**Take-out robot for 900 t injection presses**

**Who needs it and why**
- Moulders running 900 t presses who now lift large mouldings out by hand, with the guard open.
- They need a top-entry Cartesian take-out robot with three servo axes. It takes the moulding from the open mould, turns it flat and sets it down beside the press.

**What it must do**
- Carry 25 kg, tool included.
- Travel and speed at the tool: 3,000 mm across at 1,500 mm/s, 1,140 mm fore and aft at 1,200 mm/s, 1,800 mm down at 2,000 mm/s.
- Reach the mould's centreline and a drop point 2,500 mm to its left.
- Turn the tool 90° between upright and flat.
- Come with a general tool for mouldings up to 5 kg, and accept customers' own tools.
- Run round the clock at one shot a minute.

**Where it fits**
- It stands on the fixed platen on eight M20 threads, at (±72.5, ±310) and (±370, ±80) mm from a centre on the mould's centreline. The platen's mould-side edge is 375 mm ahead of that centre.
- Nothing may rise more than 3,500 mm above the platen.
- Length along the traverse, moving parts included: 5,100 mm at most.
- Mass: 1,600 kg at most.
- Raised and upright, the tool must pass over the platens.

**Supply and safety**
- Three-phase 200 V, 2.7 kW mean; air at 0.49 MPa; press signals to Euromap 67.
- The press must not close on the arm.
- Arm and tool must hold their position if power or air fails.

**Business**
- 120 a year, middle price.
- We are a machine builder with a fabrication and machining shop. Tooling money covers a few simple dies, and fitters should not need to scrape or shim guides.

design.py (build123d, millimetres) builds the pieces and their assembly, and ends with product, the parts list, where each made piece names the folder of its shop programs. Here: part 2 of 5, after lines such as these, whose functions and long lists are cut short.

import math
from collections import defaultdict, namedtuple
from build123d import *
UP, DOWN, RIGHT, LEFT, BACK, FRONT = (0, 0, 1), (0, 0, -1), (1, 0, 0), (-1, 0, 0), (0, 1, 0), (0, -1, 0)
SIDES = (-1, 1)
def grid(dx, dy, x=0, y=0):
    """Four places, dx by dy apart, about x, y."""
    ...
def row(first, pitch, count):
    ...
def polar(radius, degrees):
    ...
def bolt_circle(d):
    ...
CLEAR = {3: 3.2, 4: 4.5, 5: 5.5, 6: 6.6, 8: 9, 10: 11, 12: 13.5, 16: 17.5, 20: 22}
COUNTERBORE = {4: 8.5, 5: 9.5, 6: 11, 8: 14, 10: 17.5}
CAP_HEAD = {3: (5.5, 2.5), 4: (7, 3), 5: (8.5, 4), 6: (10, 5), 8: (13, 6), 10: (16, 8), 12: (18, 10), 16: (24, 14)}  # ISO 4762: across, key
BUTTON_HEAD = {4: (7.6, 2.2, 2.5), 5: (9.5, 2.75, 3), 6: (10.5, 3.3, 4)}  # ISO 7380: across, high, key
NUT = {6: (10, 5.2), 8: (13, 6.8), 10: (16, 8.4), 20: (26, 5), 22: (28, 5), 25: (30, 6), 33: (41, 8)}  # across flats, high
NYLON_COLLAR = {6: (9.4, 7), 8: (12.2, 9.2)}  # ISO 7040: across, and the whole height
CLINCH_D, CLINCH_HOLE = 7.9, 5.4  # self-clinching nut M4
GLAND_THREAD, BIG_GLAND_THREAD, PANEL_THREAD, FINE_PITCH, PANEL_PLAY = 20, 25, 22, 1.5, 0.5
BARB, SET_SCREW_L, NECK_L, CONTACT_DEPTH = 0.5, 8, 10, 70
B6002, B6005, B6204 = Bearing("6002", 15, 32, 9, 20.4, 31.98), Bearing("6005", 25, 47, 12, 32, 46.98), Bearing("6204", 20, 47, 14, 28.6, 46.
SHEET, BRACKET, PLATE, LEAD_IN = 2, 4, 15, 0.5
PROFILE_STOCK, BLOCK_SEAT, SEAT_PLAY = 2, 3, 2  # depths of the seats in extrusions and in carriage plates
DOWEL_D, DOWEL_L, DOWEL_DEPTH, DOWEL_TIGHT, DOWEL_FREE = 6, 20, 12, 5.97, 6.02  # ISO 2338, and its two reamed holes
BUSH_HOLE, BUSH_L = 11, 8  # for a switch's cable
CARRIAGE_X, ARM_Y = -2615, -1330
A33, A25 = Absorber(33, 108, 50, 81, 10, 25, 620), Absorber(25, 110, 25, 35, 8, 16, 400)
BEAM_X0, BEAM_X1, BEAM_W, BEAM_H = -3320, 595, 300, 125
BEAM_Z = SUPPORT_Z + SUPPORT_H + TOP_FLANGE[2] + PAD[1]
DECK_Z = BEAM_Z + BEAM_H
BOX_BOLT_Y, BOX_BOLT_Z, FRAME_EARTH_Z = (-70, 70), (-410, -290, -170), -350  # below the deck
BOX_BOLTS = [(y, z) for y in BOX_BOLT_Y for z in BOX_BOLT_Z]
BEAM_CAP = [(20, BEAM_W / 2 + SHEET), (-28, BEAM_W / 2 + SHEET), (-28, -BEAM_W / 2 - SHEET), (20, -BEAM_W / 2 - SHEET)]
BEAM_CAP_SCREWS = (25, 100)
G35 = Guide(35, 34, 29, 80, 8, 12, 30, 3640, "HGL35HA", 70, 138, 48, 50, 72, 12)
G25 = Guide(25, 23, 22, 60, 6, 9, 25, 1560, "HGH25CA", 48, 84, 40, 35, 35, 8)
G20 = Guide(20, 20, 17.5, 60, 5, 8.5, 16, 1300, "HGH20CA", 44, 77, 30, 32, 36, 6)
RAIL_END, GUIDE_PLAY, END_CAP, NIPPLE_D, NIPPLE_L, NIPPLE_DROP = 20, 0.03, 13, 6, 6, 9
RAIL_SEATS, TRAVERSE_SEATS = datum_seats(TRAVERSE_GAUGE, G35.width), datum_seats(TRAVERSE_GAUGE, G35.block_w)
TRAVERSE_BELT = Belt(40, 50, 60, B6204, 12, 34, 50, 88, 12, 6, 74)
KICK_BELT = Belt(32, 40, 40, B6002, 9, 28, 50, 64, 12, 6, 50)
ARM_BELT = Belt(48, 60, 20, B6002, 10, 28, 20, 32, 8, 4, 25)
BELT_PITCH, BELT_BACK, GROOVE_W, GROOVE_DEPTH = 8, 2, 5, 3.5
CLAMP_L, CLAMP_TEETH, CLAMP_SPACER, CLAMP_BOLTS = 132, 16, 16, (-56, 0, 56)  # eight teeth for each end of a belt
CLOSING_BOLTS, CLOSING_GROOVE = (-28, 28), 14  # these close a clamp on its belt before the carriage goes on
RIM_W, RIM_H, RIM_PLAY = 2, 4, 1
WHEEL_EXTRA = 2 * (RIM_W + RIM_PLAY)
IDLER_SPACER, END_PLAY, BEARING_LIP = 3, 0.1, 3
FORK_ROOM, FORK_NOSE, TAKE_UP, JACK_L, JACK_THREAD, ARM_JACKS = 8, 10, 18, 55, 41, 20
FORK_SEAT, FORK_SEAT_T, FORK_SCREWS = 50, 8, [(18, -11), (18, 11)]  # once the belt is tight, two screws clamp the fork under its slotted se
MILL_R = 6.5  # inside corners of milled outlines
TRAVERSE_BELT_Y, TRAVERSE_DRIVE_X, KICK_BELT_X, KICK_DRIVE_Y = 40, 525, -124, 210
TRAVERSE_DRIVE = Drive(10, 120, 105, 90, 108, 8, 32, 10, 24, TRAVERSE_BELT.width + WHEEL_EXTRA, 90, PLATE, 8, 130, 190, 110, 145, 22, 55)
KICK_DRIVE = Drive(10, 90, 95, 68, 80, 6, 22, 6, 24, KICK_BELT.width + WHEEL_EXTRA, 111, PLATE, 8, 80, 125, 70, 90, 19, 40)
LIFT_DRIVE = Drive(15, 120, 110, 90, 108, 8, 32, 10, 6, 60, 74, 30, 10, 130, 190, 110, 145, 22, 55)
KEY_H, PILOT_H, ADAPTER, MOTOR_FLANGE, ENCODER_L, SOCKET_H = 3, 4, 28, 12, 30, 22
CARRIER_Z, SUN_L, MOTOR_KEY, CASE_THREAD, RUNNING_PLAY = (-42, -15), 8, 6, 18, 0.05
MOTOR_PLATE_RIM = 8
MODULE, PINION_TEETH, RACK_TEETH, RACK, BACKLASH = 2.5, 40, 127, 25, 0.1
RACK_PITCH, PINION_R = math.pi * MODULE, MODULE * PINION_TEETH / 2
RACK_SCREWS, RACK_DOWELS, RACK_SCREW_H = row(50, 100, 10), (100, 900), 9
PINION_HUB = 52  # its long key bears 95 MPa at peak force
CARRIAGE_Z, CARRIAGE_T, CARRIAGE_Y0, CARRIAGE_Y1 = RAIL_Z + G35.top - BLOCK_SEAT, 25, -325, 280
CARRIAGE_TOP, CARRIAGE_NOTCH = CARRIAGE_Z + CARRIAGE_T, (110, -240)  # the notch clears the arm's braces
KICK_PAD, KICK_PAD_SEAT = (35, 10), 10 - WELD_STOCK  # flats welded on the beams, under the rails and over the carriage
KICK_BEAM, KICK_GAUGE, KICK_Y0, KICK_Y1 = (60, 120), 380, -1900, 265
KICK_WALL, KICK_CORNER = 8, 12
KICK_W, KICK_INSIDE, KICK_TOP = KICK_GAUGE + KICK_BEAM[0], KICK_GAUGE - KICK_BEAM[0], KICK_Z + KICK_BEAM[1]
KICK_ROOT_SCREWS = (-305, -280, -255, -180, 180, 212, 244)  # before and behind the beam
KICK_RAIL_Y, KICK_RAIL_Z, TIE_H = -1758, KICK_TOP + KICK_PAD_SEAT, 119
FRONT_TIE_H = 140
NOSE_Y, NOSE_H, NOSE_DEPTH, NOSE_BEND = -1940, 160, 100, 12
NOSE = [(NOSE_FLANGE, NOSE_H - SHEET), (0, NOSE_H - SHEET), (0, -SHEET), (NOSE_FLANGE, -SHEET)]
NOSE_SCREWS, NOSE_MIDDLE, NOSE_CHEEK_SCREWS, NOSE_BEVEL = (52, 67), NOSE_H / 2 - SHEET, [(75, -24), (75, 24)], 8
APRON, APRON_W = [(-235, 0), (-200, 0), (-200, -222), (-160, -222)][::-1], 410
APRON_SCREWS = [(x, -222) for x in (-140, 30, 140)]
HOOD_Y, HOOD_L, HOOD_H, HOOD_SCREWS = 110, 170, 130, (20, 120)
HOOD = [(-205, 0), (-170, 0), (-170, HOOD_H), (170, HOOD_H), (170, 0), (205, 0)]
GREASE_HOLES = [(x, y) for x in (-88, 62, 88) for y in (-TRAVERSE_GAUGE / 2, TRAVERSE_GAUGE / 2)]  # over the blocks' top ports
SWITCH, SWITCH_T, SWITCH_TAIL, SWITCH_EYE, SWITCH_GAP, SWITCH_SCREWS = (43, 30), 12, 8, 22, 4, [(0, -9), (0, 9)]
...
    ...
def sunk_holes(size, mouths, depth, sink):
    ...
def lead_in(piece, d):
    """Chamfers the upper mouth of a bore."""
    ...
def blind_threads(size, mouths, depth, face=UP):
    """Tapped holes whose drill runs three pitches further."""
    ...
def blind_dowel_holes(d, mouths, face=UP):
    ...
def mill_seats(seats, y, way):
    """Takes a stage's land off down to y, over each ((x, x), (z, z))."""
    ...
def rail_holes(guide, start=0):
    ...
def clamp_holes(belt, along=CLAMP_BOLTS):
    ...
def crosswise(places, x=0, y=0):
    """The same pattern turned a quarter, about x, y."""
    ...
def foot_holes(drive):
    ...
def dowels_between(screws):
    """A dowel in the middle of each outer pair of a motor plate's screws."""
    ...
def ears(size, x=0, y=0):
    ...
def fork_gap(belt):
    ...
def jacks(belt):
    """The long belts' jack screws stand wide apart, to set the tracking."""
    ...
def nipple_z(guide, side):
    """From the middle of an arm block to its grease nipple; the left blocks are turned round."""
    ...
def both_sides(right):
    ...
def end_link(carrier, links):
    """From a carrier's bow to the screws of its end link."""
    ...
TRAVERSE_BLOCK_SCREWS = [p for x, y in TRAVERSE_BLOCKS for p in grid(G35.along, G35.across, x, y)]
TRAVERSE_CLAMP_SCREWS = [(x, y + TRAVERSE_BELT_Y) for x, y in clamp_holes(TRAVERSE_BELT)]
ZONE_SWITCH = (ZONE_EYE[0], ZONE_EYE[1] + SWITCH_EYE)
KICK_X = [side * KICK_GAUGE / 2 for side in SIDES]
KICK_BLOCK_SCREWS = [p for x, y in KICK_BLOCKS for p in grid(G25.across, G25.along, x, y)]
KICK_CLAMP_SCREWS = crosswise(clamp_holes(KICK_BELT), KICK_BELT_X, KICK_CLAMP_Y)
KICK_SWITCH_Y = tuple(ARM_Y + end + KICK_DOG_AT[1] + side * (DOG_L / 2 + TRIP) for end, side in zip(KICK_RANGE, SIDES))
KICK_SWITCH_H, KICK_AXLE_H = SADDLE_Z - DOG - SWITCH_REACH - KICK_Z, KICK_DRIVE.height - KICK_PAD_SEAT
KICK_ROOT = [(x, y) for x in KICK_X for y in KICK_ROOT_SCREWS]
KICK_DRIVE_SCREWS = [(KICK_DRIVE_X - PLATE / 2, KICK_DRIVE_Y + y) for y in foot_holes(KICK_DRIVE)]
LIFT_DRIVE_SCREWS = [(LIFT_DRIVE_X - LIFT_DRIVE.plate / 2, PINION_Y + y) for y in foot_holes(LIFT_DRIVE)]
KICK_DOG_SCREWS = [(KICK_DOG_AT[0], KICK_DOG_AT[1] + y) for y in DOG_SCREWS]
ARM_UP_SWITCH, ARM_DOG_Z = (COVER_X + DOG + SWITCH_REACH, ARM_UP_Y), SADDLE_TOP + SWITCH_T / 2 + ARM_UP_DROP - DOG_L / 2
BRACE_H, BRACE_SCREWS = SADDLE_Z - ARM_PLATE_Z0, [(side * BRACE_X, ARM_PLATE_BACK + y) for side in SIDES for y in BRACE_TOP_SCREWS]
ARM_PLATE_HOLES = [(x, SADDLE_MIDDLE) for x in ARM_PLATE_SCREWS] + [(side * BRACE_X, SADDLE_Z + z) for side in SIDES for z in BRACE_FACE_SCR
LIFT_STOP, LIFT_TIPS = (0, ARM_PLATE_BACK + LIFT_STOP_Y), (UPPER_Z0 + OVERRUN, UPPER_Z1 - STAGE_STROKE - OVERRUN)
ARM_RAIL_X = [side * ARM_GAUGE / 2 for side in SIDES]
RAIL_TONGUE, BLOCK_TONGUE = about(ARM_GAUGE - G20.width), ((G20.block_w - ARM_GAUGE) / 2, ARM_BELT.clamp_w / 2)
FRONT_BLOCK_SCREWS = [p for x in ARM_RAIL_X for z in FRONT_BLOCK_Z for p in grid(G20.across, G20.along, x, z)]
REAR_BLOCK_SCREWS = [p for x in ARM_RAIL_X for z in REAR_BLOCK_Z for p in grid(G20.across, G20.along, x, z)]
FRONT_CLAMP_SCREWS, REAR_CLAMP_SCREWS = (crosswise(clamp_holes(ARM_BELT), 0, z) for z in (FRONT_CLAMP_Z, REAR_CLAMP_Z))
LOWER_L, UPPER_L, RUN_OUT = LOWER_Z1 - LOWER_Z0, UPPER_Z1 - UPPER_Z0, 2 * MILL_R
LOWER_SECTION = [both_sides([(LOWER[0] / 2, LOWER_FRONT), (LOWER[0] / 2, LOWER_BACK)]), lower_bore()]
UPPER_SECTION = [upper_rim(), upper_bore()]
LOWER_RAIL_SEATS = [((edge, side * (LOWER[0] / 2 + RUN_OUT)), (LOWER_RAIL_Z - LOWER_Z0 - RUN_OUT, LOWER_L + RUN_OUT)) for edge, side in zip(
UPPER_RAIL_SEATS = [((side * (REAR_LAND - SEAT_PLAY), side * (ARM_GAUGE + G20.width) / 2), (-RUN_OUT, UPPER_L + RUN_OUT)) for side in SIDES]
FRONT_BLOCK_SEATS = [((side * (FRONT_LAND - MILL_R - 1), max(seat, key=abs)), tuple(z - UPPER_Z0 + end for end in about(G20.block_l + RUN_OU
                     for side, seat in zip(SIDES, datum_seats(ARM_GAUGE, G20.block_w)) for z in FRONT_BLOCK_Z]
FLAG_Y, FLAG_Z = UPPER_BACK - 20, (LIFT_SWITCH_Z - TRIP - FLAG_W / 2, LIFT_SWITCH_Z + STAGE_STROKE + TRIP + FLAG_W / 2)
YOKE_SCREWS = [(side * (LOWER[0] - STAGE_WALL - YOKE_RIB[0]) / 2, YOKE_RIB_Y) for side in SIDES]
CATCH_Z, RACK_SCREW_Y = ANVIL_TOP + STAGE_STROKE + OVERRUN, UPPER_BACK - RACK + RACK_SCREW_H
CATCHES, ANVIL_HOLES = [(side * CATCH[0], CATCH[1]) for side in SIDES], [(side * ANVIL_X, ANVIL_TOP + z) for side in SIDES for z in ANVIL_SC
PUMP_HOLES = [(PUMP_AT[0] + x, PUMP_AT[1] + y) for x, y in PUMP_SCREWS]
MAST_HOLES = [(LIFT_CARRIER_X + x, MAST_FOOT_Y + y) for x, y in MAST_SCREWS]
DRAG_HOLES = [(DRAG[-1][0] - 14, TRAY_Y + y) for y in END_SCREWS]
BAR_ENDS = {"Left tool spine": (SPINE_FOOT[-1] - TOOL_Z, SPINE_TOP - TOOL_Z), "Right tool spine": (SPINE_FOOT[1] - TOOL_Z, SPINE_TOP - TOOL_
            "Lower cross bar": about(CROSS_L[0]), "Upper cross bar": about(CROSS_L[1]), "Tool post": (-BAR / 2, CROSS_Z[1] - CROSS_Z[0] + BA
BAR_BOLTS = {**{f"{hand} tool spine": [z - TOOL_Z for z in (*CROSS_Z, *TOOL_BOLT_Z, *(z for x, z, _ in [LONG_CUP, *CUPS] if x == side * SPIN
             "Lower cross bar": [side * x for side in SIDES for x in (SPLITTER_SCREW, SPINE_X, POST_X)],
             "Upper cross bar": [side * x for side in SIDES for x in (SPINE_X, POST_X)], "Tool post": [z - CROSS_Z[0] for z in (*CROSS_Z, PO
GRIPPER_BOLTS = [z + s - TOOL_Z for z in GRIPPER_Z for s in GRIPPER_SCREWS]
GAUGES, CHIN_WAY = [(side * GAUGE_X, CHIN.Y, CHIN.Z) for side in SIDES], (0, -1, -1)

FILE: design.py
def make_beam_cap():
    with BuildPart() as piece:
        extrude(folded(BEAM_CAP), BEAM_H)
        for side in SIDES:
            holes(CLEAR[5], [(-PLATE / 2, side * BEAM_CAP[0][1], z) for z in BEAM_CAP_SCREWS], SHEET, (0, side, 0))
    return piece.part


# ---------------------------------------------------------------- what the three drives share

def motor_plate(drive):
    half, top, foot = drive.body / 2 + MOTOR_PLATE_RIM, drive.plate, [(x, -drive.height) for x in foot_holes(drive)]
    with BuildPart() as piece:
        extrude(outline([(-half, -drive.height), (half, -drive.height), (half, half, 30), (-half, half, 30)]), top)
        holes(drive.pilot, [(0, 0, top)], top)  # H7 for the reducer's pilot
        lead_in(piece, drive.pilot)
        holes(CLEAR[drive.bolt], level(bolt_circle(drive.circle), top), top)
        blind_threads(drive.foot, level(foot, top / 2), 20, FRONT)
        blind_dowel_holes(DOWEL_TIGHT, level(dowels_between(foot), top / 2), FRONT)
    return piece.part


def ring(outside, bore, width):
    with BuildPart() as piece:
        barrel(outside, 0, width)
        holes(bore, [(0, 0, width)], width)
    return piece.part


def pin(d, length):
    with BuildPart() as piece:
        Cylinder(d / 2, length)
        chamfer(piece.edges().filter_by(GeomType.CIRCLE), 1)
    return piece.part


def idler(belt):
    """A flanged roller with a bearing seat in each face."""
    half, seat, rim = (belt.width + WHEEL_EXTRA) / 2, belt.bearing.seat / 2, belt.radius + RIM_H
    floor = half - belt.bearing.width
    upper = [(belt.radius, half - RIM_W), (rim, half - RIM_W), (rim, half), (seat + LEAD_IN, half), (seat, half - LEAD_IN), (seat, floor), (seat - BEARING_LIP, floor)]
    with BuildPart() as piece:
        revolve(outline(upper + [(r, -z) for r, z in upper[::-1]], Plane.XZ), Axis.Z)
    return piece.part


def fork(belt):
    """Carries an idler's axle; two jack screws draw it back to tension the belt."""
    inner, root, nose = fork_gap(belt) / 2, -belt.radius - FORK_ROOM, belt.bearing.bore / 2 + FORK_NOSE
    outer, back = inner + belt.ear, root - belt.fork_base
    ear, mouths = [(back, outer, 3), (nose, outer), (nose, inner), (root, inner, MILL_R)], [(back, y, 0) for y in jacks(belt)]
    with BuildPart() as piece:
        extrude(outline(ear + [(x, -y, *r) for x, y, *r in ear[::-1]]), belt.fork_h / 2, both=True)
        holes(belt.bearing.bore, [(0, outer, 0)], 2 * outer, BACK)
        holes(5, [(nose, inner + belt.ear / 2, 0)], nose, RIGHT)
        if belt is ARM_BELT:
            holes(8, mouths, belt.fork_base + MILL_R, LEFT)
        else:
            blind_threads(8, mouths, JACK_THREAD, LEFT)
            holes(8, [(back + x, y, belt.fork_h / 2) for x, y in FORK_SCREWS], belt.fork_h)
    return piece.part


def clamp_plate(belt):
    """Grooved for the belt's teeth."""
    with BuildPart() as piece:
        extrude(rectangle(CLAMP_L, belt.clamp_w, 2), -belt.clamp_t)
        with BuildSketch():
            with GridLocations(BELT_PITCH, 0, CLAMP_TEETH, 1):
                SlotOverall(belt.width + 3, GROOVE_W, rotation=90)
        extrude(amount=-GROOVE_DEPTH, mode=Mode.SUBTRACT)
        holes(belt.bolt, level(clamp_holes(belt, CLAMP_BOLTS + CLOSING_BOLTS), 0), belt.clamp_t)
    return piece.part


def clamp_spacer(belt):
    """The belt's back lies in its channel, so that the screws clamp metal on metal; the closing screws' heads lie in its cross grooves."""
    top = CLAMP_SPACER + BELT_BACK
    with BuildPart() as piece:
        extrude(rectangle(CLAMP_L, belt.clamp_w), top)
        block(about(CLAMP_L), about(belt.width + 1), (CLAMP_SPACER, top), Mode.SUBTRACT)
        extrude(rectangle(CLOSING_GROOVE, belt.clamp_w, places=[(x, 0) for x in CLOSING_BOLTS]), belt.bolt + 1, mode=Mode.SUBTRACT)
        holes(CLEAR[belt.bolt], level(clamp_holes(belt, CLAMP_BOLTS + CLOSING_BOLTS), top), top)
    return piece.part


def make_traverse_motor_plate():
    return motor_plate(TRAVERSE_DRIVE)


def make_kick_motor_plate():
    return motor_plate(KICK_DRIVE)


def make_lift_motor_plate():
    return motor_plate(LIFT_DRIVE)


def make_shaft_end_plate():
    return ring(44, CLEAR[8], BRACKET)


def make_traverse_idler():
    return idler(TRAVERSE_BELT)


def make_kick_idler():
    return idler(KICK_BELT)


def make_traverse_fork():
    return fork(TRAVERSE_BELT)


def make_kick_fork():
    return fork(KICK_BELT)


def make_telescope_fork():
    return fork(ARM_BELT)


def axle(belt):
    return pin(belt.bearing.bore, fork_gap(belt) + 2 * belt.ear)


def make_traverse_axle():
    return axle(TRAVERSE_BELT)


def make_kick_axle():
    return axle(KICK_BELT)


def make_telescope_axle():
    return axle(ARM_BELT)


def make_spacer_6204():
    return ring(B6204.bore + 6, B6204.bore + 0.2, IDLER_SPACER - END_PLAY)


def make_spacer_6002():
    return ring(B6002.bore + 6, B6002.bore + 0.2, IDLER_SPACER - END_PLAY)


def make_spacer_6005():
    return ring(B6005.bore + 6, B6005.bore + 0.2, WRIST_SPACER)


def make_eye_spacer():
    return ring(CRANK_PIN + 6, CRANK_PIN + 0.2, FLAP_X - (FLAP_T + EYE_W) / 2 - 5 * END_PLAY)


def make_traverse_belt_clamp():
    return clamp_plate(TRAVERSE_BELT)


def make_kick_belt_clamp():
    return clamp_plate(KICK_BELT)


def make_telescope_belt_clamp():
    return clamp_plate(ARM_BELT)


def make_traverse_clamp_spacer():
    return clamp_spacer(TRAVERSE_BELT)


def make_kick_clamp_spacer():
    return clamp_spacer(KICK_BELT)


def make_telescope_clamp_spacer():
    return clamp_spacer(ARM_BELT)


def keyed_bore(drive):
    """Bore and keyway to DIN 6885."""
    holes(drive.shaft, [(0, 0, drive.wheel / 2)], drive.wheel)
    block((0, drive.shaft / 2 + KEY_H + 0.3), about(drive.key), about(drive.wheel), Mode.SUBTRACT)


def make_lift_pinion():
    base, root, tip = PINION_R * math.cos(math.radians(20)), PINION_R - 1.25 * MODULE, PINION_R + MODULE

    def involute(r):
        angle = math.acos(min(base / r, 1))
        return math.degrees(math.tan(angle) - angle)

    half = 90 / PINION_TEETH - math.degrees(BACKLASH / 2 / PINION_R) + involute(PINION_R)
    radii, step = [root + (tip - root) * k / 5 for k in range(6)], 360 / PINION_TEETH
    with BuildPart() as piece:
        with BuildSketch(Plane.XY.offset(LIFT_DRIVE.wheel / 2 - RACK)):
            with BuildLine():
                for middle in row(0, step, PINION_TEETH):
                    rising, falling = ([polar(r, middle + side * (half - involute(r))) for r in radii] for side in SIDES)
                    Spline(*rising)
                    ThreePointArc(rising[-1], polar(tip, middle), falling[-1])
                    Spline(*falling)
                    ThreePointArc(falling[0], polar(root, middle + step / 2), polar(root, middle + step - half))
            make_face()
        extrude(amount=RACK)
        barrel(PINION_HUB, *about(LIFT_DRIVE.wheel))
        keyed_bore(LIFT_DRIVE)
    return piece.part


def make_lift_rack():
    slope, half = math.tan(math.radians(20)), RACK_PITCH / 4 + BACKLASH / 2
    mouth, floor, depth = half + MODULE * slope, half - 1.25 * MODULE * slope, 2.25 * MODULE
    tooth = [(floor, RACK - depth), (mouth, RACK), (RACK_PITCH - mouth, RACK), (RACK_PITCH - floor, RACK - depth)]
    teeth, length = [(start + x, z) for start in row(0, RACK_PITCH, RACK_TEETH) for x, z in tooth], RACK_TEETH * RACK_PITCH
    with BuildPart() as piece:
        extrude(outline([(0, 0), (0, RACK - depth), *teeth, (length, RACK - depth), (length, 0)], Plane.XZ), RACK / 2, both=True)
        holes(CLEAR[6], [(x, RACK / 2, RACK_SCREW_H) for x in RACK_SCREWS], RACK, BACK)
        holes(DOWEL_FREE, [(x, RACK / 2, RACK_SCREW_H) for x in RACK_DOWELS], RACK, BACK)
    return piece.part


# ---------------------------------------------------------------- traverse carriage and kick frame

def make_traverse_plate():
    half, top, (notch_x, notch_y) = KICK_W / 2, CARRIAGE_T, CARRIAGE_NOTCH
    with BuildPart() as piece:
        extrude(outline(both_sides([(notch_x, notch_y, 20), (notch_x, CARRIAGE_Y0, 10), (half, CARRIAGE_Y0, 10), (half, CARRIAGE_Y1, 10)])), top)
        for seat in TRAVERSE_SEATS:
            block(about(KICK_W), seat, (0, BLOCK_SEAT), Mode.SUBTRACT)
        sunk_holes(G35.bolt, level(TRAVERSE_BLOCK_SCREWS, top), top, 12)
        holes(CLEAR[8], level([*KICK_ROOT, *KICK_DRIVE_SCREWS, *GREASE_HOLES, *((x, STRIKER_Y) for x in STRIKER_SCREWS)], top), top)
        holes(BUSH_HOLE, [(*ZONE_LEAD_HOLE, top)], top)
        holes(DOWEL_FREE, level(dowels_between(KICK_DRIVE_SCREWS), top), top)
        holes(CLEAR[6], level(TRAVERSE_CLAMP_SCREWS, top), top)
        blind_threads(6, level(PUMP_HOLES, top), 14)
        blind_threads(6, level(DRAG_HOLES, 0), 14, DOWN)
        blind_threads(5, level(APRON_SCREWS, 0), 10, DOWN)
        blind_threads(4, level(crosswise(SWITCH_SCREWS, *ZONE_SWITCH), 0), 10, DOWN)
    return piece.part


def make_striker_bar():
    """Under the traverse carriage: each end trips a limit switch and then meets a shock absorber."""
    with BuildPart() as piece:
        block(about(KICK_W), about(DOG), about(DOG))
        holes(8, [(x, 0, DOG / 2) for x in STRIKER_SCREWS], DOG)
    return piece.part


def kick_beam(side):
    """Lies along z with its top toward -y; z is the distance behind the traverse beam's middle."""
    half_w, half_h = KICK_BEAM[0] / 2, KICK_BEAM[1] / 2
    with BuildPart() as piece:
        extrude(Pos(0, 0, KICK_Y0) * tube_section(*KICK_BEAM, KICK_WALL, KICK_CORNER), KICK_Y1 - KICK_Y0)
        holes(G25.bolt, [(0, -half_h, z) for z in rail_holes(G25, KICK_RAIL_Y)], KICK_WALL, FRONT)
        holes(5, [(0, -half_h, HOOD_Y + z) for z in HOOD_SCREWS], KICK_WALL, FRONT)
        holes(8, [(0, half_h, z) for z in KICK_ROOT_SCREWS], KICK_WALL, BACK)
        holes(5, [(0, half_h, NOSE_Y + z) for z in NOSE_SCREWS], KICK_WALL, BACK)
        holes(5, [(side * half_w, half_h - NOSE_MIDDLE - h, NOSE_Y + z) for z, h in NOSE_CHEEK_SCREWS], KICK_WALL, (side, 0, 0))
        if side < 0:
            holes(6, [(x, half_h, z) for x in TRAY_BAR_SCREWS for z in TRAY_BAR_Y], KICK_WALL, BACK)
            holes(6, [(-half_w, half_h - h, TRAY_FOOT_Y + z) for z, h in TRAY_FOOT_SCREWS], KICK_WALL, LEFT)
            holes(6, [(-half_w, half_h - h, BOW_GUIDE_Y + z) for z, h in BOW_GUIDE_SCREWS], KICK_WALL, LEFT)
        else:
            holes(4, [(-half_w, half_h - KICK_SWITCH_H, z + s) for z in KICK_SWITCH_Y for _, s in SWITCH_SCREWS], KICK_WALL, LEFT)
            holes(BUSH_HOLE, [(-half_w, half_h - KICK_BUSH_H, z) for z in KICK_SWITCH_Y + KICK_BUSH_Y], KICK_WALL, LEFT)
    return piece.part


def make_left_kick_beam():
    return kick_beam(-1)


def make_right_kick_beam():
    return kick_beam(1)


def make_kick_rail_pad():
    """The rail lies against its shoulder."""
    width, thickness = KICK_PAD
    with BuildPart() as piece:
        block((0, G25.length), about(width), (0, thickness))
        block((0, G25.length), (-width / 2, G25.width / 2), (KICK_PAD_SEAT, thickness), Mode.SUBTRACT)
        holes(G25.bolt, [(x, 0, KICK_PAD_SEAT) for x in rail_holes(G25)], KICK_PAD_SEAT)
    return piece.part


def make_kick_foot_pad():
    with BuildPart() as piece:
        block((CARRIAGE_Y0, KICK_Y1 - 5), about(KICK_PAD[0]), (0, KICK_PAD_SEAT))
        holes(8, [(x, 0, KICK_PAD_SEAT) for x in KICK_ROOT_SCREWS], KICK_PAD_SEAT)
    return piece.part


def tie(height):
    with BuildPart() as piece:
        extrude(rectangle(KICK_W, height, KICK_CORNER, [(0, height / 2)]), PLATE)
    return piece.part


def make_rear_tie():
    return tie(TIE_H)


def make_front_tie():
    with BuildPart() as piece:
        add(tie(FRONT_TIE_H))
        holes(CLEAR[8], [(KICK_BELT_X + x, KICK_AXLE_H, PLATE) for x in jacks(KICK_BELT)], PLATE)
    return piece.part


def make_nose_cover():
    with BuildPart() as piece:
        extrude(folded(NOSE, SHEET, NOSE_BEND), KICK_W / 2 - 0.5, both=True)
        holes(CLEAR[5], [(x, -SHEET, z) for x in NOSE_SCREWS for z in KICK_X], SHEET, FRONT)
    return piece.part


def make_nose_cheek():
    with BuildPart() as piece:
        extrude(rectangle(NOSE_DEPTH, NOSE_H, NOSE_BEND + SHEET, [(NOSE_DEPTH / 2, 0)]), PLATE)
        chamfer(piece.edges().group_by(Axis.Z)[-1], NOSE_BEVEL)
        holes(CLEAR[5], level(NOSE_CHEEK_SCREWS, PLATE), PLATE)
    return piece.part


def make_carriage_apron():
    with BuildPart() as piece:
        extrude(folded(APRON), APRON_W / 2, both=True)
        holes(CLEAR[5], [(y, 0, x) for x, y in APRON_SCREWS], SHEET, BACK)
    return piece.part


def make_drive_hood():
    with BuildPart() as piece:
        extrude(folded(HOOD), -HOOD_L)
        holes(CLEAR[6], [(x, SHEET, -z) for x in KICK_X for z in HOOD_SCREWS], SHEET, BACK)
    return piece.part


# ---------------------------------------------------------------- kick carriage and telescope

def make_kick_plate():
    half, (left, right), top = KICK_W / 2, SADDLE_GAP, SADDLE_T
    with BuildPart() as piece:
        extrude(outline([(-half, SADDLE_Y0, 4), (left, SADDLE_Y0, 8), (left, ARM_PLATE_BACK, 20), (right, ARM_PLATE_BACK, 20),
                         (right, SADDLE_Y0, 8), (half, SADDLE_Y0, 4), (half, SADDLE_Y1, 4), (-half, SADDLE_Y1, 4)]), top)
        for seat in KICK_SEATS:
            block(seat, (SADDLE_Y0, SADDLE_Y1), (0, BLOCK_SEAT), Mode.SUBTRACT)
        sunk_holes(G25.bolt, level(KICK_BLOCK_SCREWS, top), top, 9)
        sunk_holes(10, level(BRACE_SCREWS, top), top, 11)
        holes(CLEAR[10], level(LIFT_DRIVE_SCREWS, top), top)
        blind_dowel_holes(DOWEL_FREE, level(dowels_between(LIFT_DRIVE_SCREWS), top))
        holes(CLEAR[6], level(KICK_CLAMP_SCREWS + KICK_DOG_SCREWS, top), top)
        holes(BUSH_HOLE, [(*SADDLE_LEAD_HOLE, top)], top)
        holes(A25.thread, [(*LIFT_STOP, top)], top)
        blind_threads(6, level(MAST_HOLES + SHELF_SCREWS, top), 16)
        blind_threads(4, [(ARM_UP_SWITCH[0], ARM_UP_Y + y, top) for _, y in SWITCH_SCREWS], 10)
        blind_threads(10, [(x, ARM_PLATE_BACK, top / 2) for x in ARM_PLATE_SCREWS], 28, FRONT)
    return piece.part


def make_arm_plate():
    """Seen from behind, with its origin at the middle of its lower edge. The left blocks lie against its tongue."""
    height = ARM_PLATE_Z1 - ARM_PLATE_Z0

    def face(places):
        return [(x, z - ARM_PLATE_Z0, ARM_PLATE_T) for x, z in places]

    with BuildPart() as piece:
        extrude(rectangle(ARM_PLATE_W, height, 5, [(0, height / 2)]), ARM_PLATE_T)
        block([-x for x in BLOCK_TONGUE], (0, height), (-PROFILE_STOCK, 0))
        holes(CLEAR[G20.bolt], face(REAR_BLOCK_SCREWS), ARM_PLATE_T)
        holes(CLEAR[10], face(ARM_PLATE_HOLES), ARM_PLATE_T)
        sunk_holes(ARM_BELT.bolt, face(REAR_CLAMP_SCREWS), ARM_PLATE_T + PROFILE_STOCK, ARM_PLATE_T - STAGE_WALL)
        blind_threads(4, [(ARM_PLATE_W / 2, LIFT_SWITCH_Z - ARM_PLATE_Z0 + s, ARM_PLATE_T / 2) for _, s in SWITCH_SCREWS], 10, RIGHT)
    return piece.part


def make_arm_brace():
    with BuildPart() as piece:
        extrude(outline([(0, 0), (0, -BRACE_H), (2 * LIFT_STOP_Y, -BRACE_H, 3), (BRACE_DEPTH, -40, 8), (BRACE_DEPTH, 0)]), BRACE_T / 2, both=True)
        blind_threads(10, [(0, y, 0) for y in BRACE_FACE_SCREWS], 28, LEFT)
        blind_threads(10, [(x, 0, 0) for x in BRACE_TOP_SCREWS], 24, BACK)
        blind_threads(10, [(LIFT_STOP_Y, -BRACE_H, 0)], 24, FRONT)
    return piece.part


def make_absorber_holder():
    depth, thickness = HOLDER
    with BuildPart() as piece:
        extrude(rectangle(2 * BRACE_X + BRACE_T, depth), thickness)
        holes(A25.thread, [(0, 0, thickness)], thickness)
        holes(CLEAR[10], [(side * BRACE_X, 0, thickness) for side in SIDES], thickness)
    return piece.part


def make_upper_stage():
    half_w, half_d = UPPER[0] / 2, UPPER[1] / 2
    land, raw_wall, rack_y = half_d + PROFILE_STOCK, UPPER_WALL + PROFILE_STOCK, RACK_SCREW_Y - UPPER_Y
    with BuildPart() as piece:
        extrude(outline(UPPER_SECTION[0]), UPPER_L)
        extrude(outline(UPPER_SECTION[1]), UPPER_L, mode=Mode.SUBTRACT)
        mill_seats(UPPER_RAIL_SEATS, half_d, BACK)
        mill_seats(FRONT_BLOCK_SEATS, -half_d, FRONT)
        block((half_w, half_w + PROFILE_STOCK), (half_d - RACK, land), (0, UPPER_L), Mode.SUBTRACT)  # the rack's back lies against this seat's shoulder
        with BuildSketch(Plane.XZ):
            with Locations((0, 0), (0, UPPER_L)):
                SlotOverall(2 * PULLEY_SLOT[1], PULLEY_SLOT[0], rotation=90)
        extrude(amount=half_d, both=True, mode=Mode.SUBTRACT)
        holes(G20.bolt, [(x, half_d, z) for x in ARM_RAIL_X for z in rail_holes(G20, UPPER_RAIL_Z - UPPER_Z0)], UPPER_WALL + UPPER_RIB[1], BACK)
        holes(CLEAR[G20.bolt], [(x, -half_d, z - UPPER_Z0) for x, z in FRONT_BLOCK_SCREWS], UPPER_WALL, FRONT)
        holes(COUNTERBORE[G20.bolt], [(x, land, z - UPPER_Z0) for x, z in FRONT_BLOCK_SCREWS], raw_wall, BACK)  # for the driver
        holes(6, [(x, -land, z - UPPER_Z0) for x, z in ANVIL_HOLES], raw_wall, FRONT)
        holes(6, [(half_w, rack_y, RACK_Z - UPPER_Z0 + z) for z in RACK_SCREWS], RACK_WALL[0], RIGHT)
        holes(DOWEL_TIGHT, [(half_w, rack_y, RACK_Z - UPPER_Z0 + z) for z in RACK_DOWELS], RACK_WALL[0], RIGHT)
        holes(4, [(-half_w, FLAG_Y - UPPER_Y, z + s - UPPER_Z0) for z in FLAG_Z for _, s in SWITCH_SCREWS], RACK_WALL[0], LEFT)
        blind_threads(8, level(CAP_SCREWS, UPPER_L), 23)
        blind_threads(8, level(CAP_SCREWS, 0), 23, DOWN)
    return piece.part


def make_stage_cap():
    """Its tongue meets a shock absorber."""
    half_w, half_d, reach = CAP_W / 2, UPPER[1] / 2 + PROFILE_STOCK, LIFT_STOP[1] - UPPER_Y + CAP_TONGUE
    with BuildPart() as piece:
        extrude(outline(both_sides([(half_w, -half_d, 3), (half_w, half_d, 8), (CAP_TONGUE, reach, 10)])), CAP_T)
        holes(CLEAR[8], level([*CAP_SCREWS, *((x, 0) for x in jacks(ARM_BELT))], CAP_T), CAP_T)
    return piece.part

def make_lower_stage():
    half_w, rear_wall = LOWER[0] / 2, STAGE_WALL + PROFILE_STOCK

    def wall(y, places):
        return [(x, y, z - LOWER_Z0) for x, z in places]

    def flank(side, places):
        return [(side * half_w, y, z - LOWER_Z0) for y, z in places]

    stops = [(x, WRIST_STOP_Z) for x in WRIST_STOP_X]
    with BuildPart() as piece:
        extrude(outline(LOWER_SECTION[0]), LOWER_L)
        extrude(outline(LOWER_SECTION[1]), LOWER_L, mode=Mode.SUBTRACT)
        mill_seats(LOWER_RAIL_SEATS, LOWER_SEAT, BACK)  # both rails lie against the tongue that is left
        holes(G20.bolt, wall(LOWER_SEAT, [(x, z) for x in ARM_RAIL_X for z in rail_holes(G20, LOWER_RAIL_Z)]), STAGE_WALL, BACK)
        holes(CLEAR[ARM_BELT.bolt], wall(LOWER_BACK, FRONT_CLAMP_SCREWS), rear_wall, BACK)
        holes(COUNTERBORE[ARM_BELT.bolt], wall(LOWER_FRONT, FRONT_CLAMP_SCREWS), STAGE_WALL, FRONT)  # for the driver
        holes(6, wall(LOWER_BACK, HORN_SCREWS + [(x, CLEVIS_Z + z) for x, z in CLEVIS_SCREWS]), rear_wall, BACK)
        holes(5, wall(LOWER_FRONT, [(x, UPPER_Z0 + z) for x, z in COVER_SCREWS] + [(x, HEAD_Z + VALVE_PLATE_Z + z) for x, z in VALVE_PLATE_SCREWS]), STAGE_WALL, FRONT)
        holes(8, wall(LOWER_FRONT, stops), STAGE_WALL, FRONT)
        holes(8, wall(LOWER_BACK, stops), rear_wall, BACK)
        holes(HOSE_HOLE, flank(-1, [(HOSE_Y, WRIST_HOSE_Z)]), STAGE_WALL, LEFT)
        holes(HOSE_HOLE, flank(1, [(HOSE_Y, z) for z in TOOL_HOSE_Z]), STAGE_WALL, RIGHT)
        holes(4, flank(1, ears(TOOL_COUPLING, HOSE_Y, TOOL_COUPLING_Z)), STAGE_WALL, RIGHT)
        for side in SIDES:
            holes(8, flank(side, [(PIVOT_Y + y, PIVOT_Z + z) for y, z in CHEEK_SCREWS]), STAGE_WALL + YOKE_RIB[0], (side, 0, 0))
            holes(DOWEL_FREE, flank(side, [(PIVOT_Y + y, PIVOT_Z + z) for y, z in CHEEK_DOWELS]), STAGE_WALL, (side, 0, 0))
        blind_threads(10, level(YOKE_SCREWS, LOWER_L), 28)
    return piece.part


def make_catch_yoke():
    """The hoses go down through its window."""
    half, ear = YOKE_W / 2, YOKE_W / 2 - CATCH[0]
    with BuildPart() as piece:
        extrude(outline(both_sides([(LOWER[0] / 2, LOWER_FRONT + 1, 5), (half, CATCH[1] - ear, 10), (half, CATCH[1] + ear + 2, 15), (CATCH[0] - ear, CATCH[1] + ear + 2, 5),
                                    (YOKE_WINDOW[0] / 2, LOWER_SEAT + 1, 5)])), YOKE_T)
        extrude(rectangle(*YOKE_WINDOW, 6, [(0, LOWER_FRONT + LOWER[1] / 2)]), YOKE_T, mode=Mode.SUBTRACT)
        holes(CLEAR[10], level(YOKE_SCREWS, YOKE_T), YOKE_T)
        holes(A25.thread, level(CATCHES, YOKE_T), YOKE_T)
    return piece.part


def make_catch_anvil():
    with BuildPart() as piece:
        extrude(rectangle(*ANVIL), -ANVIL_H)
        holes(CLEAR[6], [(0, ANVIL[1] / 2, z) for z in ANVIL_SCREWS], ANVIL[1], BACK)
    return piece.part


def make_switch_dog():
    with BuildPart() as piece:
        block(about(DOG_L), about(DOG), (0, DOG))
        holes(6, [(x, 0, DOG) for x in DOG_SCREWS], DOG)
    return piece.part


def make_switch_flag():
    with BuildPart() as piece:
        extrude(folded(FLAG), FLAG_W / 2, both=True)
        holes(CLEAR[4], [(x, 0, z) for x, z in SWITCH_SCREWS], SHEET, FRONT)
    return piece.part


def make_arm_cover():
    with BuildPart() as piece:
        extrude(folded(COVER), COVER_L)
        holes(CLEAR[5], [(x, COVER_FRONT, z) for x, z in COVER_SCREWS], SHEET, FRONT)
        holes(CLEAR[6], [(COVER_X, ARM_UP_Y, ARM_DOG_Z + z - UPPER_Z0) for z in DOG_SCREWS], SHEET, RIGHT)
        for side in SIDES:
            holes(GREASE_PORT, [(side * COVER_X, UPPER_FRONT - NIPPLE_DROP, z + nipple_z(G20, side) - UPPER_Z0) for z in FRONT_BLOCK_Z], SHEET, (side, 0, 0))
    return piece.part


def make_cover_strip():
    """Holds the cover flat on the lower stage."""
    with BuildPart() as piece:
        extrude(rectangle(*COVER_STRIP, 3, [(0, COVER_STRIP[1] / 2)]), SHEET)
        holes(CLEAR[5], level(COVER_SCREWS, SHEET), SHEET)
    return piece.part


def make_valve_plate():
    width, height, thickness = VALVE_PLATE
    with BuildPart() as piece:
        extrude(rectangle(width, height, 2), thickness)
        holes(CLEAR[5], level(VALVE_PLATE_SCREWS, thickness), thickness)
        holes(4, level(ears(MANIFOLD, 0, MANIFOLD_Z) + ears(EJECTORS, 0, EJECTORS_Z), thickness), thickness)
        for side in SIDES:
            blind_threads(5, [(side * width / 2, y, thickness / 2) for y in HEAD_SCREWS], 10, (side, 0, 0))
    return piece.part


def make_head_front():
    face = Plane.XZ.offset(-HEAD_FRONT)
    with BuildPart() as piece:
        extrude(Plane.YZ * folded(HEAD), HEAD_INSIDE / 2, both=True)
        extrude(rectangle(*HATCH_WINDOW, 6, [(0, HATCH_Z)], face), -SHEET, mode=Mode.SUBTRACT)
        extrude(rectangle(DISPLAY, DISPLAY, 0, DISPLAYS, face), -SHEET, mode=Mode.SUBTRACT)
        holes(CLINCH_HOLE, [(x, HEAD_FRONT, HATCH_Z + z) for x, z in HATCH_SCREWS], SHEET, FRONT)
        holes(GAUGE_D, GAUGES, SHEET + 1, CHIN_WAY)
        holes(GROMMET_HOLE, [(*HEAD_INLET, HEAD_H)], SHEET)
        holes(HOSE_LOOP_HOLE, level(HOSE_LOOP, HEAD_H), SHEET)
    return piece.part


def make_head_side():
    with BuildPart() as piece:
        extrude(outline(sheet_faces(HEAD, SHEET, SHEET)[0][1:] + HEAD_BACK), SHEET / 2, both=True)
        with BuildSketch():
            with Locations(*HEAD_VENTS):
                SlotOverall(110, 7)
            with Locations(HEAD_WINDOW):
                RectangleRounded(110, 26, 4)
        extrude(amount=SHEET, both=True, mode=Mode.SUBTRACT)
        holes(CLEAR[5], [(LOWER_FRONT - VALVE_PLATE[2] / 2, VALVE_PLATE_Z + z, SHEET / 2) for z in HEAD_SCREWS], SHEET)
    return piece.part


def make_head_hatch():
    with BuildPart() as piece:
        extrude(rectangle(*HATCH, 6), SHEET)
        holes(CLEAR[4], level(HATCH_SCREWS, SHEET), SHEET)
    return piece.part


# ---------------------------------------------------------------- wrist and tool

def make_left_wrist_cheek():
    with BuildPart() as piece:
        extrude(outline(CHEEK), PLATE)
        with Locations((0, 0, PLATE)):
            CounterBoreHole(B6005.outside / 2 - BEARING_LIP, B6005.seat / 2, B6005.width)  # for bearing 6005
        lead_in(piece, B6005.seat)
        holes(CLEAR[8], level(CHEEK_SCREWS, PLATE), PLATE)
        holes(DOWEL_TIGHT, level(CHEEK_DOWELS, PLATE), PLATE)
    return piece.part


def make_right_wrist_cheek():
    with BuildPart() as piece:
        add(make_left_wrist_cheek())
        mirror(about=Plane.YZ, mode=Mode.REPLACE)
    return piece.part


def make_wrist_crank():
    with BuildPart() as piece:
        extrude(outline(FLAP), FLAP_T / 2, both=True)
        holes(B6005.bore, [(0, 0, FLAP_T / 2)], FLAP_T)
        holes(CRANK_PIN, [(*CRANK, FLAP_T / 2)], FLAP_T)
        blind_threads(8, [(-FLAP_REACH, y, 0) for y in FLAP_SCREWS], 22, LEFT)
        holes(5, [(0, FLAP_BELLY, 0)], -FLAP_BELLY, FRONT)
        holes(5, [(CRANK_TIP, -CRANK_TIP, 0)], CRANK_PIN, (1, -1, 0))
    return piece.part


def make_wrist_pin():
    return pin(B6005.bore + 0.01, LOWER[0] + 2 * B6005.width + 2)  # k5 in its bearings


def make_crank_pin():
    return pin(CRANK_PIN, 2 * FLAP_X + FLAP_T)


def make_cylinder_bracket():
    inner, back, (width, foot, height) = fork_gap(ARM_BELT) / 2, LOWER_BACK - CLEVIS_Y, CLEVIS_FOOT
    outer, nose = inner + ARM_BELT.ear, B6002.bore / 2 + FORK_NOSE
    right = [(width / 2, back), (width / 2, back + foot), (outer, back + foot, MILL_R), (outer, nose), (inner, nose), (inner, -28, MILL_R)]
    with BuildPart() as piece:
        extrude(outline(both_sides(right)), height / 2, both=True)
        holes(B6002.bore, [(outer, 0, 0)], 2 * outer, RIGHT)
        holes(CLEAR[6], [(x, back, z) for x, z in CLEVIS_SCREWS], foot, FRONT)
        holes(5, [((inner + outer) / 2, nose, 0)], nose, BACK)
    return piece.part


def make_tool_plate():
    with BuildPart() as piece:
        extrude(rectangle(TOOL_PLATE, TOOL_PLATE, 6), PLATE)
        sunk_holes(8, level(TOOL_PLATE_SCREWS, PLATE), PLATE, 9)
        holes(8, level(TOOL_SCREWS, PLATE), PLATE)
        holes(DOWEL_TIGHT, level(TOOL_DOWELS, PLATE), PLATE)
    return piece.part


def make_tool_base():
    top = TOOL_BASE_T
    with BuildPart() as piece:
        extrude(rectangle(TOOL_BASE, TOOL_PLATE, 6), top)
        holes(CLEAR[8], level(TOOL_SCREWS, top), top)
        holes(DOWEL_FREE, level(TOOL_DOWELS, top), top)
        holes(6, level(grid(2 * SPINE_X, 2 * SPINE_X), top), top)
    return piece.part


def tool_bar(name):
    """Square tube along z, cross-drilled for M6; the sleeves go in by its front wall."""
    start, end = BAR_ENDS[name]
    with BuildPart() as piece:
        extrude(Pos(0, 0, start) * tube_section(BAR, BAR, BAR_WALL), end - start)
        holes(CLEAR[6], [(0, BAR / 2, z) for z in BAR_BOLTS[name]], BAR_WALL, BACK)
        holes(SLEEVE_HOLE, [(0, -BAR / 2, z) for z in BAR_BOLTS[name]], BAR_WALL, FRONT)
    return piece.part


def make_left_tool_spine():
    return tool_bar("Left tool spine")


def make_right_tool_spine():
    with BuildPart() as piece:
        add(tool_bar("Right tool spine"))
        holes(CLEAR[6], [(BAR / 2, 0, z) for z in GRIPPER_BOLTS], BAR_WALL, RIGHT)
        holes(SLEEVE_HOLE, [(-BAR / 2, 0, z) for z in GRIPPER_BOLTS], BAR_WALL, LEFT)
    return piece.part


def make_lower_cross_bar():
    return tool_bar("Lower cross bar")


def make_upper_cross_bar():
    return tool_bar("Upper cross bar")


def make_tool_post():
    return tool_bar("Tool post")


def make_bolt_sleeve():
    return ring(SLEEVE_D, SLEEVE_D - 2 * SLEEVE_WALL, BAR - BAR_WALL)


def make_cross_plate():
    with BuildPart() as piece:
        extrude(rectangle(BAR - 4, BAR - 4, 3), BRACKET)
        holes(CLEAR[6], [(0, 0, BRACKET)], BRACKET)
    return piece.part


def cup_arm(reach):
    with BuildPart() as piece:
        with BuildSketch():
            with Locations((reach / 2, 0)):
                SlotCenterToCenter(reach, CUP_ARM_W)
        extrude(amount=CUP_ARM_T)
        holes(CLEAR[6], [(0, 0, CUP_ARM_T)], CUP_ARM_T)
        holes(CLEAR[10], [(reach, 0, CUP_ARM_T)], CUP_ARM_T)
    return piece.part


def make_short_holder():
    return cup_arm(CUP_REACH)


def make_long_holder():
    return cup_arm(LONG_CUP_REACH)


# ---------------------------------------------------------------- cable ways

def make_traverse_tray():
    anchor = TRAVERSE_BOW_X + end_link(TRAVERSE_CARRIER, TRAVERSE_CARRIER.fixed)
    with BuildPart() as piece:
        extrude(folded(TRAY), TRAY_L)
        holes(CLEAR[6], [(y, 0, x - TRAY_X0) for x in HANGER_X for y in TRAY_SCREWS] + [(y, 0, anchor - TRAY_X0) for y in END_SCREWS], SHEET, FRONT)
    return piece.part


def make_tray_hanger():
    with BuildPart() as piece:
        extrude(folded(HANGER, HANGER_T, HANGER_BEND), HANGER_W / 2, both=True)
        holes(CLEAR[8], [(0, BEAM_Z + z - TRAY_Z, 0) for z in HANGER_SCREWS], HANGER_T, LEFT)
        holes(5, [(TRAY_Y + y - BEAM_W / 2, 0, 0) for y in TRAY_SCREWS], HANGER_T, BACK)
    return piece.part


def make_cable_duct():
    with BuildPart() as piece:
        extrude(folded(DUCT), DUCT_L)
        holes(CLEAR[6], [(0, DUCT_SCREW_H, z) for z in DUCT_SCREWS], SHEET, LEFT)
    return piece.part


def make_drag_bracket():
    anchor = TRAVERSE_BOW_X + end_link(TRAVERSE_CARRIER, TRAVERSE_CARRIER.moving) - CARRIAGE_X
    with BuildPart() as piece:
        extrude(folded(DRAG, BRACKET), DRAG_W / 2, both=True)
        holes(CLEAR[6], [(anchor, -DRAG_DROP, z) for z in END_SCREWS], BRACKET, FRONT)
        holes(CLEAR[6], [(x, 0, y - TRAY_Y) for x, y in DRAG_HOLES], BRACKET, BACK)
    return piece.part


def make_kick_tray():
    anchor = KICK_BOW_Y + end_link(KICK_CARRIER, KICK_CARRIER.fixed)
    screws = [(x, y) for y in (*TRAY_BAR_Y, TRAY_FOOT_Y) for x in TRAY_SCREWS] + [(x, anchor) for x in END_SCREWS]
    with BuildPart() as piece:
        extrude(folded(KICK_TRAY), -KICK_TRAY_L)
        holes(CLEAR[6], [(x, 0, KICK_TRAY_Y0 - y) for x, y in screws], SHEET, FRONT)
    return piece.part


def make_tray_bar():
    length, width, thickness = TRAY_BAR
    with BuildPart() as piece:
        extrude(rectangle(length, width, 3, [(25 - length / 2, 0)]), -thickness)
        holes(CLEAR[6], [(x, 0, 0) for x in TRAY_BAR_SCREWS], thickness)
        holes(5, [(KICK_TRAY_X - KICK_X[0] + x, 0, 0) for x in TRAY_SCREWS], thickness)
    return piece.part


def make_tray_foot():
    with BuildPart() as piece:
        extrude(folded(TRAY_FOOT, TRAY_FOOT_T), TRAY_FOOT_W / 2, both=True)
        holes(CLEAR[6], [(0, h, z) for z, h in TRAY_FOOT_SCREWS], TRAY_FOOT_T, RIGHT)
        holes(5, [(KICK_TRAY_X + KICK_W / 2 + x, 0, 0) for x in TRAY_SCREWS], TRAY_FOOT_T, BACK)
        holes(4, [(x, 0, z) for x, z in ears(JUNCTION, JUNCTION_X + KICK_W / 2)], TRAY_FOOT_T, BACK)
    return piece.part


def make_carrier_shelf():
    """The kick carrier's end hangs under it, outside the loop; its skirt guides the upper run from the side."""
    anchor = KICK_BOW_Y + end_link(KICK_CARRIER, KICK_CARRIER.moving) - ARM_Y
    with BuildPart() as piece:
        extrude(Pos(0, 0, -SHELF_Y[1]) * folded(SHELF, BRACKET), SHELF_Y[1] - SHELF_SKIRT_Y)
        block((SHELF[0][0] - BRACKET, SHELF[2][0]), (-2 * BRACKET, BRACKET), (-SHELF_Y[0], -SHELF_SKIRT_Y), Mode.SUBTRACT)
        holes(CLEAR[6], [(x, BRACKET, -y) for x, y in SHELF_SCREWS + [(KICK_TRAY_X + x, anchor) for x in END_SCREWS]], BRACKET, BACK)
    return piece.part


def make_bow_guide():
    with BuildPart() as piece:
        extrude(Pos(0, 0, BOW_GUIDE_Z[0]) * folded(BOW_GUIDE, BRACKET), BOW_GUIDE_Z[1] - BOW_GUIDE_Z[0])
        holes(CLEAR[6], [(0, y, z) for y, z in BOW_GUIDE_SCREWS], BRACKET, RIGHT)
    return piece.part


def make_carrier_mast():
    anchor = LIFT_BOW_Z - end_link(LIFT_CARRIER, LIFT_CARRIER.fixed) - SADDLE_TOP - MAST_FOOT[2]
    with BuildPart() as piece:
        extrude(folded(MAST), MAST_H)
        holes(CLEAR[6], [(x, SHEET, anchor) for x in END_SCREWS], SHEET, BACK)
    return piece.part


def make_mast_foot():
    with BuildPart() as piece:
        extrude(rectangle(*MAST_FOOT[:2], 5), MAST_FOOT[2])
        holes(CLEAR[6], level(MAST_SCREWS, MAST_FOOT[2]), MAST_FOOT[2])
    return piece.part


def make_carrier_horn():
    """Holds the lift carrier's moving end over the lower stage, whose top is its origin."""
    anchor = LIFT_BOW_Z - end_link(LIFT_CARRIER, LIFT_CARRIER.moving) - LOWER_Z1
    half, foot, left, top = HORN_FOOT[0] / 2, -HORN_FOOT[1], LIFT_CARRIER_X - 33, anchor + 20
    with BuildPart() as piece:
        extrude(outline([(-half, foot, 3), (half, foot, 3), (half, top, 20), (left, top, 5), (left, 120, 10), (-half, 45, 20)]), BRACKET)
        holes(CLEAR[6], [(x, z - LOWER_Z1, BRACKET) for x, z in HORN_SCREWS] + [(LIFT_CARRIER_X + x, anchor, BRACKET) for x in END_SCREWS], BRACKET)
    return piece.part


# ---------------------------------------------------------------- control box

def make_box_floor():
    with BuildPart() as piece:
        extrude(rectangle(BOX_W, BOX_D, 2), LID)
        holes(GLAND_THREAD + PANEL_PLAY, level(FLOOR_GLANDS, LID), LID)
        holes(BIG_GLAND_THREAD + PANEL_PLAY, [(*PRESS_GLAND, LID)], LID)
    return piece.part


def make_box_roof():
    with BuildPart() as piece:
        extrude(rectangle(BOX_W, BOX_D, 2), LID)
        holes(PANEL_THREAD + PANEL_PLAY, [(*LAMP_AT, LID)], LID)
    return piece.part


def make_box_near_wall():
    x = -BOX_W / 2
    with BuildPart() as piece:
        extrude(Pos(0, 0, LID) * folded(NEAR_WALL), WALL_H)
        extrude(rectangle(FAN_HOLE, FAN_HOLE, 0, [(FAN_Y[-1], FAN_Z)], Plane.YZ.offset(x)), SHEET, mode=Mode.SUBTRACT)
        holes(CLEAR[10], [(x, y - BOX_Y, DECK_Z + z - BOX_Z) for y, z in BOX_BOLTS], SHEET, LEFT)
        holes(BOSS_D + 16, [(x, -BOX_Y, DECK_Z + FRAME_EARTH_Z - BOX_Z)], SHEET, LEFT)
        holes(GLAND_THREAD + PANEL_PLAY, [(x, y, z) for y in GLAND_Y for z in GLAND_Z.values()], SHEET, LEFT)
    return piece.part


def make_box_far_wall():
    x = BOX_W / 2
    with BuildPart() as piece:
        extrude(Pos(0, 0, LID) * folded(FAR_WALL), WALL_H)
        extrude(rectangle(FAN_HOLE, FAN_HOLE, 0, [(FAN_Y[1], FAN_Z)], Plane.YZ.offset(x)), -SHEET, mode=Mode.SUBTRACT)
        holes(CLINCH_HOLE, [(x, JAMB + HINGE_LEAF, z + s) for z in HINGE_Z for s in HINGE_SCREWS], SHEET, RIGHT)
        holes(PANEL_THREAD + PANEL_PLAY, [(x, *MAIN_SWITCH_AT), (x, *STOP_BUTTON_AT)], SHEET, RIGHT)
        holes(CLINCH_HOLE, [(u, BOX_D / 2, z) for u, z in RESISTOR_SCREWS], SHEET, BACK)
        holes(GLAND_THREAD + PANEL_PLAY, [(RESISTOR_AT[0], BOX_D / 2, RESISTOR_GLAND_Z)], SHEET, BACK)
    return piece.part


def make_box_sill():
    with BuildPart() as piece:
        extrude(folded(SILL), BOX_W / 2 - RETURN - SHEET, both=True)
    return piece.part


def make_backing_bar():
    """Spreads the box's overhung weight from its bolts over the height of the wall."""
    width, thickness = BACKING_BAR
    with BuildPart() as piece:
        block(about(width), about(thickness), BACKING_BAR_Z)
        holes(CLEAR[10], [(0, thickness / 2, DECK_Z + z - BOX_Z) for z in BOX_BOLT_Z], thickness, BACK)
    return piece.part


def make_box_door():
    with BuildPart() as piece:
        extrude(Pos(0, 0, LID + DOOR_GAP) * folded(DOOR), WALL_H - 2 * DOOR_GAP)
        holes(CLINCH_HOLE, [(BOX_W / 2, JAMB - HINGE_LEAF, z + s) for z in HINGE_Z for s in HINGE_SCREWS], SHEET, RIGHT)
        holes(PANEL_THREAD + PANEL_PLAY, [(LOCK_X, -BOX_D / 2, z) for z in LOCK_Z], SHEET, FRONT)
    return piece.part


def make_tapped_boss():
    return ring(BOSS_D, 8, BOSS_H)


def make_mounting_panel():
    width, height, thickness = PANEL
    with BuildPart() as piece:
        extrude(rectangle(width, height, 5), -thickness)
        holes(CLEAR[8], level(PANEL_SCREWS, 0), thickness)
        holes(4, [(*p, 0) for size, place in GEAR.values() for p in ears(size, *place)], thickness)
        holes(CLEAR[6], [(*EARTH_AT, 0)], thickness)
        holes(STANDOFF_D, [(BOARD_AT[0] + x, BOARD_AT[1] + y, 0) for x, y in BOARD_SCREWS], thickness)
    return piece.part


def make_relay_board():
    with BuildPart() as piece:
        extrude(rectangle(*BOARD[:2]), BOARD[2])
        holes(CLEAR[3], level(BOARD_SCREWS, BOARD[2]), BOARD[2])
    return piece.part


# ---------------------------------------------------------------- bought: fasteners and bearings

def cap_screw(size, length):
    head, key = CAP_HEAD[size]
    with BuildPart() as piece:
        barrel(size, -length, 0)
        barrel(head, 0, size)
        hexagon(key, 0.45 * size, size, Mode.SUBTRACT)
    return piece.part


def button_screw(size, length):
    head, height, key = BUTTON_HEAD[size]
    with BuildPart() as piece:
        revolve(outline([(0, -length), (size / 2, -length), (size / 2, 0), (head / 2, 0), (head / 2, height / 4), (0.7 * key, height), (0, height)], Plane.XZ), Axis.Z)
        hexagon(key, 0.4 * height, height, Mode.SUBTRACT)
    return piece.part


def make_jack_screw():
    with BuildPart() as piece:
        barrel(8, -JACK_L, 0)
        hexagon(NUT[8][0], 0, 5.3)
    return piece.part


def make_stop_bolt():
    with BuildPart() as piece:
        barrel(8, -STOP_BOLT_L, 0)
        hexagon(NUT[8][0], 0, STOP_BOLT_HEAD)
        barrel(12, STOP_BOLT_HEAD, STOP_BOLT_HEAD + STOP_BOLT_PAD)  # urethane pad
    return piece.part


def make_set_screw():
    with BuildPart() as piece:
        barrel(5, -SET_SCREW_L, 0)
        hexagon(2.5, -3, 0, Mode.SUBTRACT)
    return piece.part


def nut(size):
    flats, height = NUT[size]
    with BuildPart() as piece:
        hexagon(flats, 0, height)
        holes(size, [(0, 0, height)], height)
    return piece.part


def locking_nut(size):
    collar, height = NYLON_COLLAR[size]
    with BuildPart() as piece:
        add(nut(size))
        add(ring(collar, size, height))
    return piece.part


def make_dowel():
    with BuildPart() as piece:
        barrel(DOWEL_D, 0, DOWEL_L)
        chamfer(piece.edges().filter_by(GeomType.CIRCLE), 0.6)
    return piece.part


def make_clinch_nut():
    with BuildPart() as piece:
        barrel(CLINCH_D, 0, 2)
        barrel(CLINCH_HOLE, -0.9, 0)
        holes(4, [(0, 0, 2)], 3)
    return piece.part


def inner_ring(bearing):
    return ring(bearing.ring, bearing.bore, bearing.width)


def outer_ring(bearing):
    return ring(bearing.outside, bearing.ring + 0.1, bearing.width)


# ---------------------------------------------------------------- bought: guides and drives

def rail_section(guide, play=0):
    half, top = guide.width / 2 + play, guide.height
    right = [(half, 0), (half, 0.3 * top), (half - 3, 0.42 * top), (half - 3, 0.6 * top - play), (half, 0.75 * top - play), (half, top - 2 + play), (half - 2, top + play)]
    return outline(right + [(-y, z) for y, z in right[::-1]], Plane.YZ)


def rail(guide):
    with BuildPart() as piece:
        extrude(rail_section(guide), guide.length)
        sunk_holes(guide.bolt, [(x, 0, guide.height) for x in rail_holes(guide)], guide.height, guide.sink)
    return piece.part


def guide_block(guide, nipple=True):
    with BuildPart() as piece:
        block(about(guide.block_l - 2 * END_CAP), about(guide.block_w), (5, guide.top))
        block(about(guide.block_l), about(guide.block_w - 2), (5, guide.top - 1))  # ball returns and wipers
        if nipple:
            barrel(NIPPLE_D, -1, NIPPLE_L, [((END_CAP - guide.block_l) / 2, guide.block_w / 2, guide.top - NIPPLE_DROP)], BACK)
        extrude(rail_section(guide, GUIDE_PLAY), guide.block_l, both=True, mode=Mode.SUBTRACT)
        holes(guide.bolt, level(grid(guide.along, guide.across), guide.top), guide.depth)
    return piece.part


def reducer_case(drive):
    """Its face lies on z = 0, with the output toward +z."""
    back, play = -drive.length, RUNNING_PLAY
    with BuildPart() as piece:
        barrel(drive.body, back + ADAPTER, 0)
        barrel(drive.pilot, 0, PILOT_H)
        extrude(rectangle(drive.flange, drive.flange, 8, plane=Plane.XY.offset(back)), ADAPTER)
        barrel(drive.shaft + 8 + play, back, PILOT_H, mode=Mode.SUBTRACT)
        barrel(0.6 * drive.body + play, CARRIER_Z[0] - SUN_L - play, CARRIER_Z[1] + play, mode=Mode.SUBTRACT)
        holes(drive.motor_pilot, [(0, 0, back)], PILOT_H + 1, DOWN)
        holes(drive.bolt, level(bolt_circle(drive.circle), 0), CASE_THREAD)
        holes(drive.bolt, level(bolt_circle(drive.motor_circle), back), CASE_THREAD, DOWN)
    return piece.part


def reducer_output(drive):
    end = drive.collar + drive.wheel - 1
    with BuildPart() as piece:
        barrel(0.6 * drive.body, *CARRIER_Z)  # planet carrier
        barrel(drive.shaft + 8, CARRIER_Z[1], drive.collar)
        barrel(drive.shaft, drive.collar, end)
        block((0, drive.shaft / 2 + KEY_H), about(drive.key), (drive.collar + 1, end - 1))  # key
        holes(8, [(0, 0, end)], CASE_THREAD)
    return piece.part


def reducer_input(drive):
    mouth = PILOT_H + 2 - drive.length
    with BuildPart() as piece:
        barrel(0.6 * drive.body, CARRIER_Z[0] - SUN_L, CARRIER_Z[0] - RUNNING_PLAY)
        barrel(drive.shaft + 8, mouth, CARRIER_Z[0] - SUN_L)
        barrel(drive.motor_shaft, mouth, drive.motor_shaft_l - drive.length, mode=Mode.SUBTRACT)
        block((0, drive.body), about(MOTOR_KEY), (mouth, drive.motor_shaft_l - 2 - drive.length), Mode.SUBTRACT)  # the hub clamps the motor's shaft
    return piece.part


def motor_sockets(drive):
    """Mouths of the power and the encoder socket."""
    top = drive.flange / 2 + SOCKET_H
    return [(0, top, ENCODER_L + 25 - drive.motor_l), (0, top, ENCODER_L / 2 - drive.motor_l)]
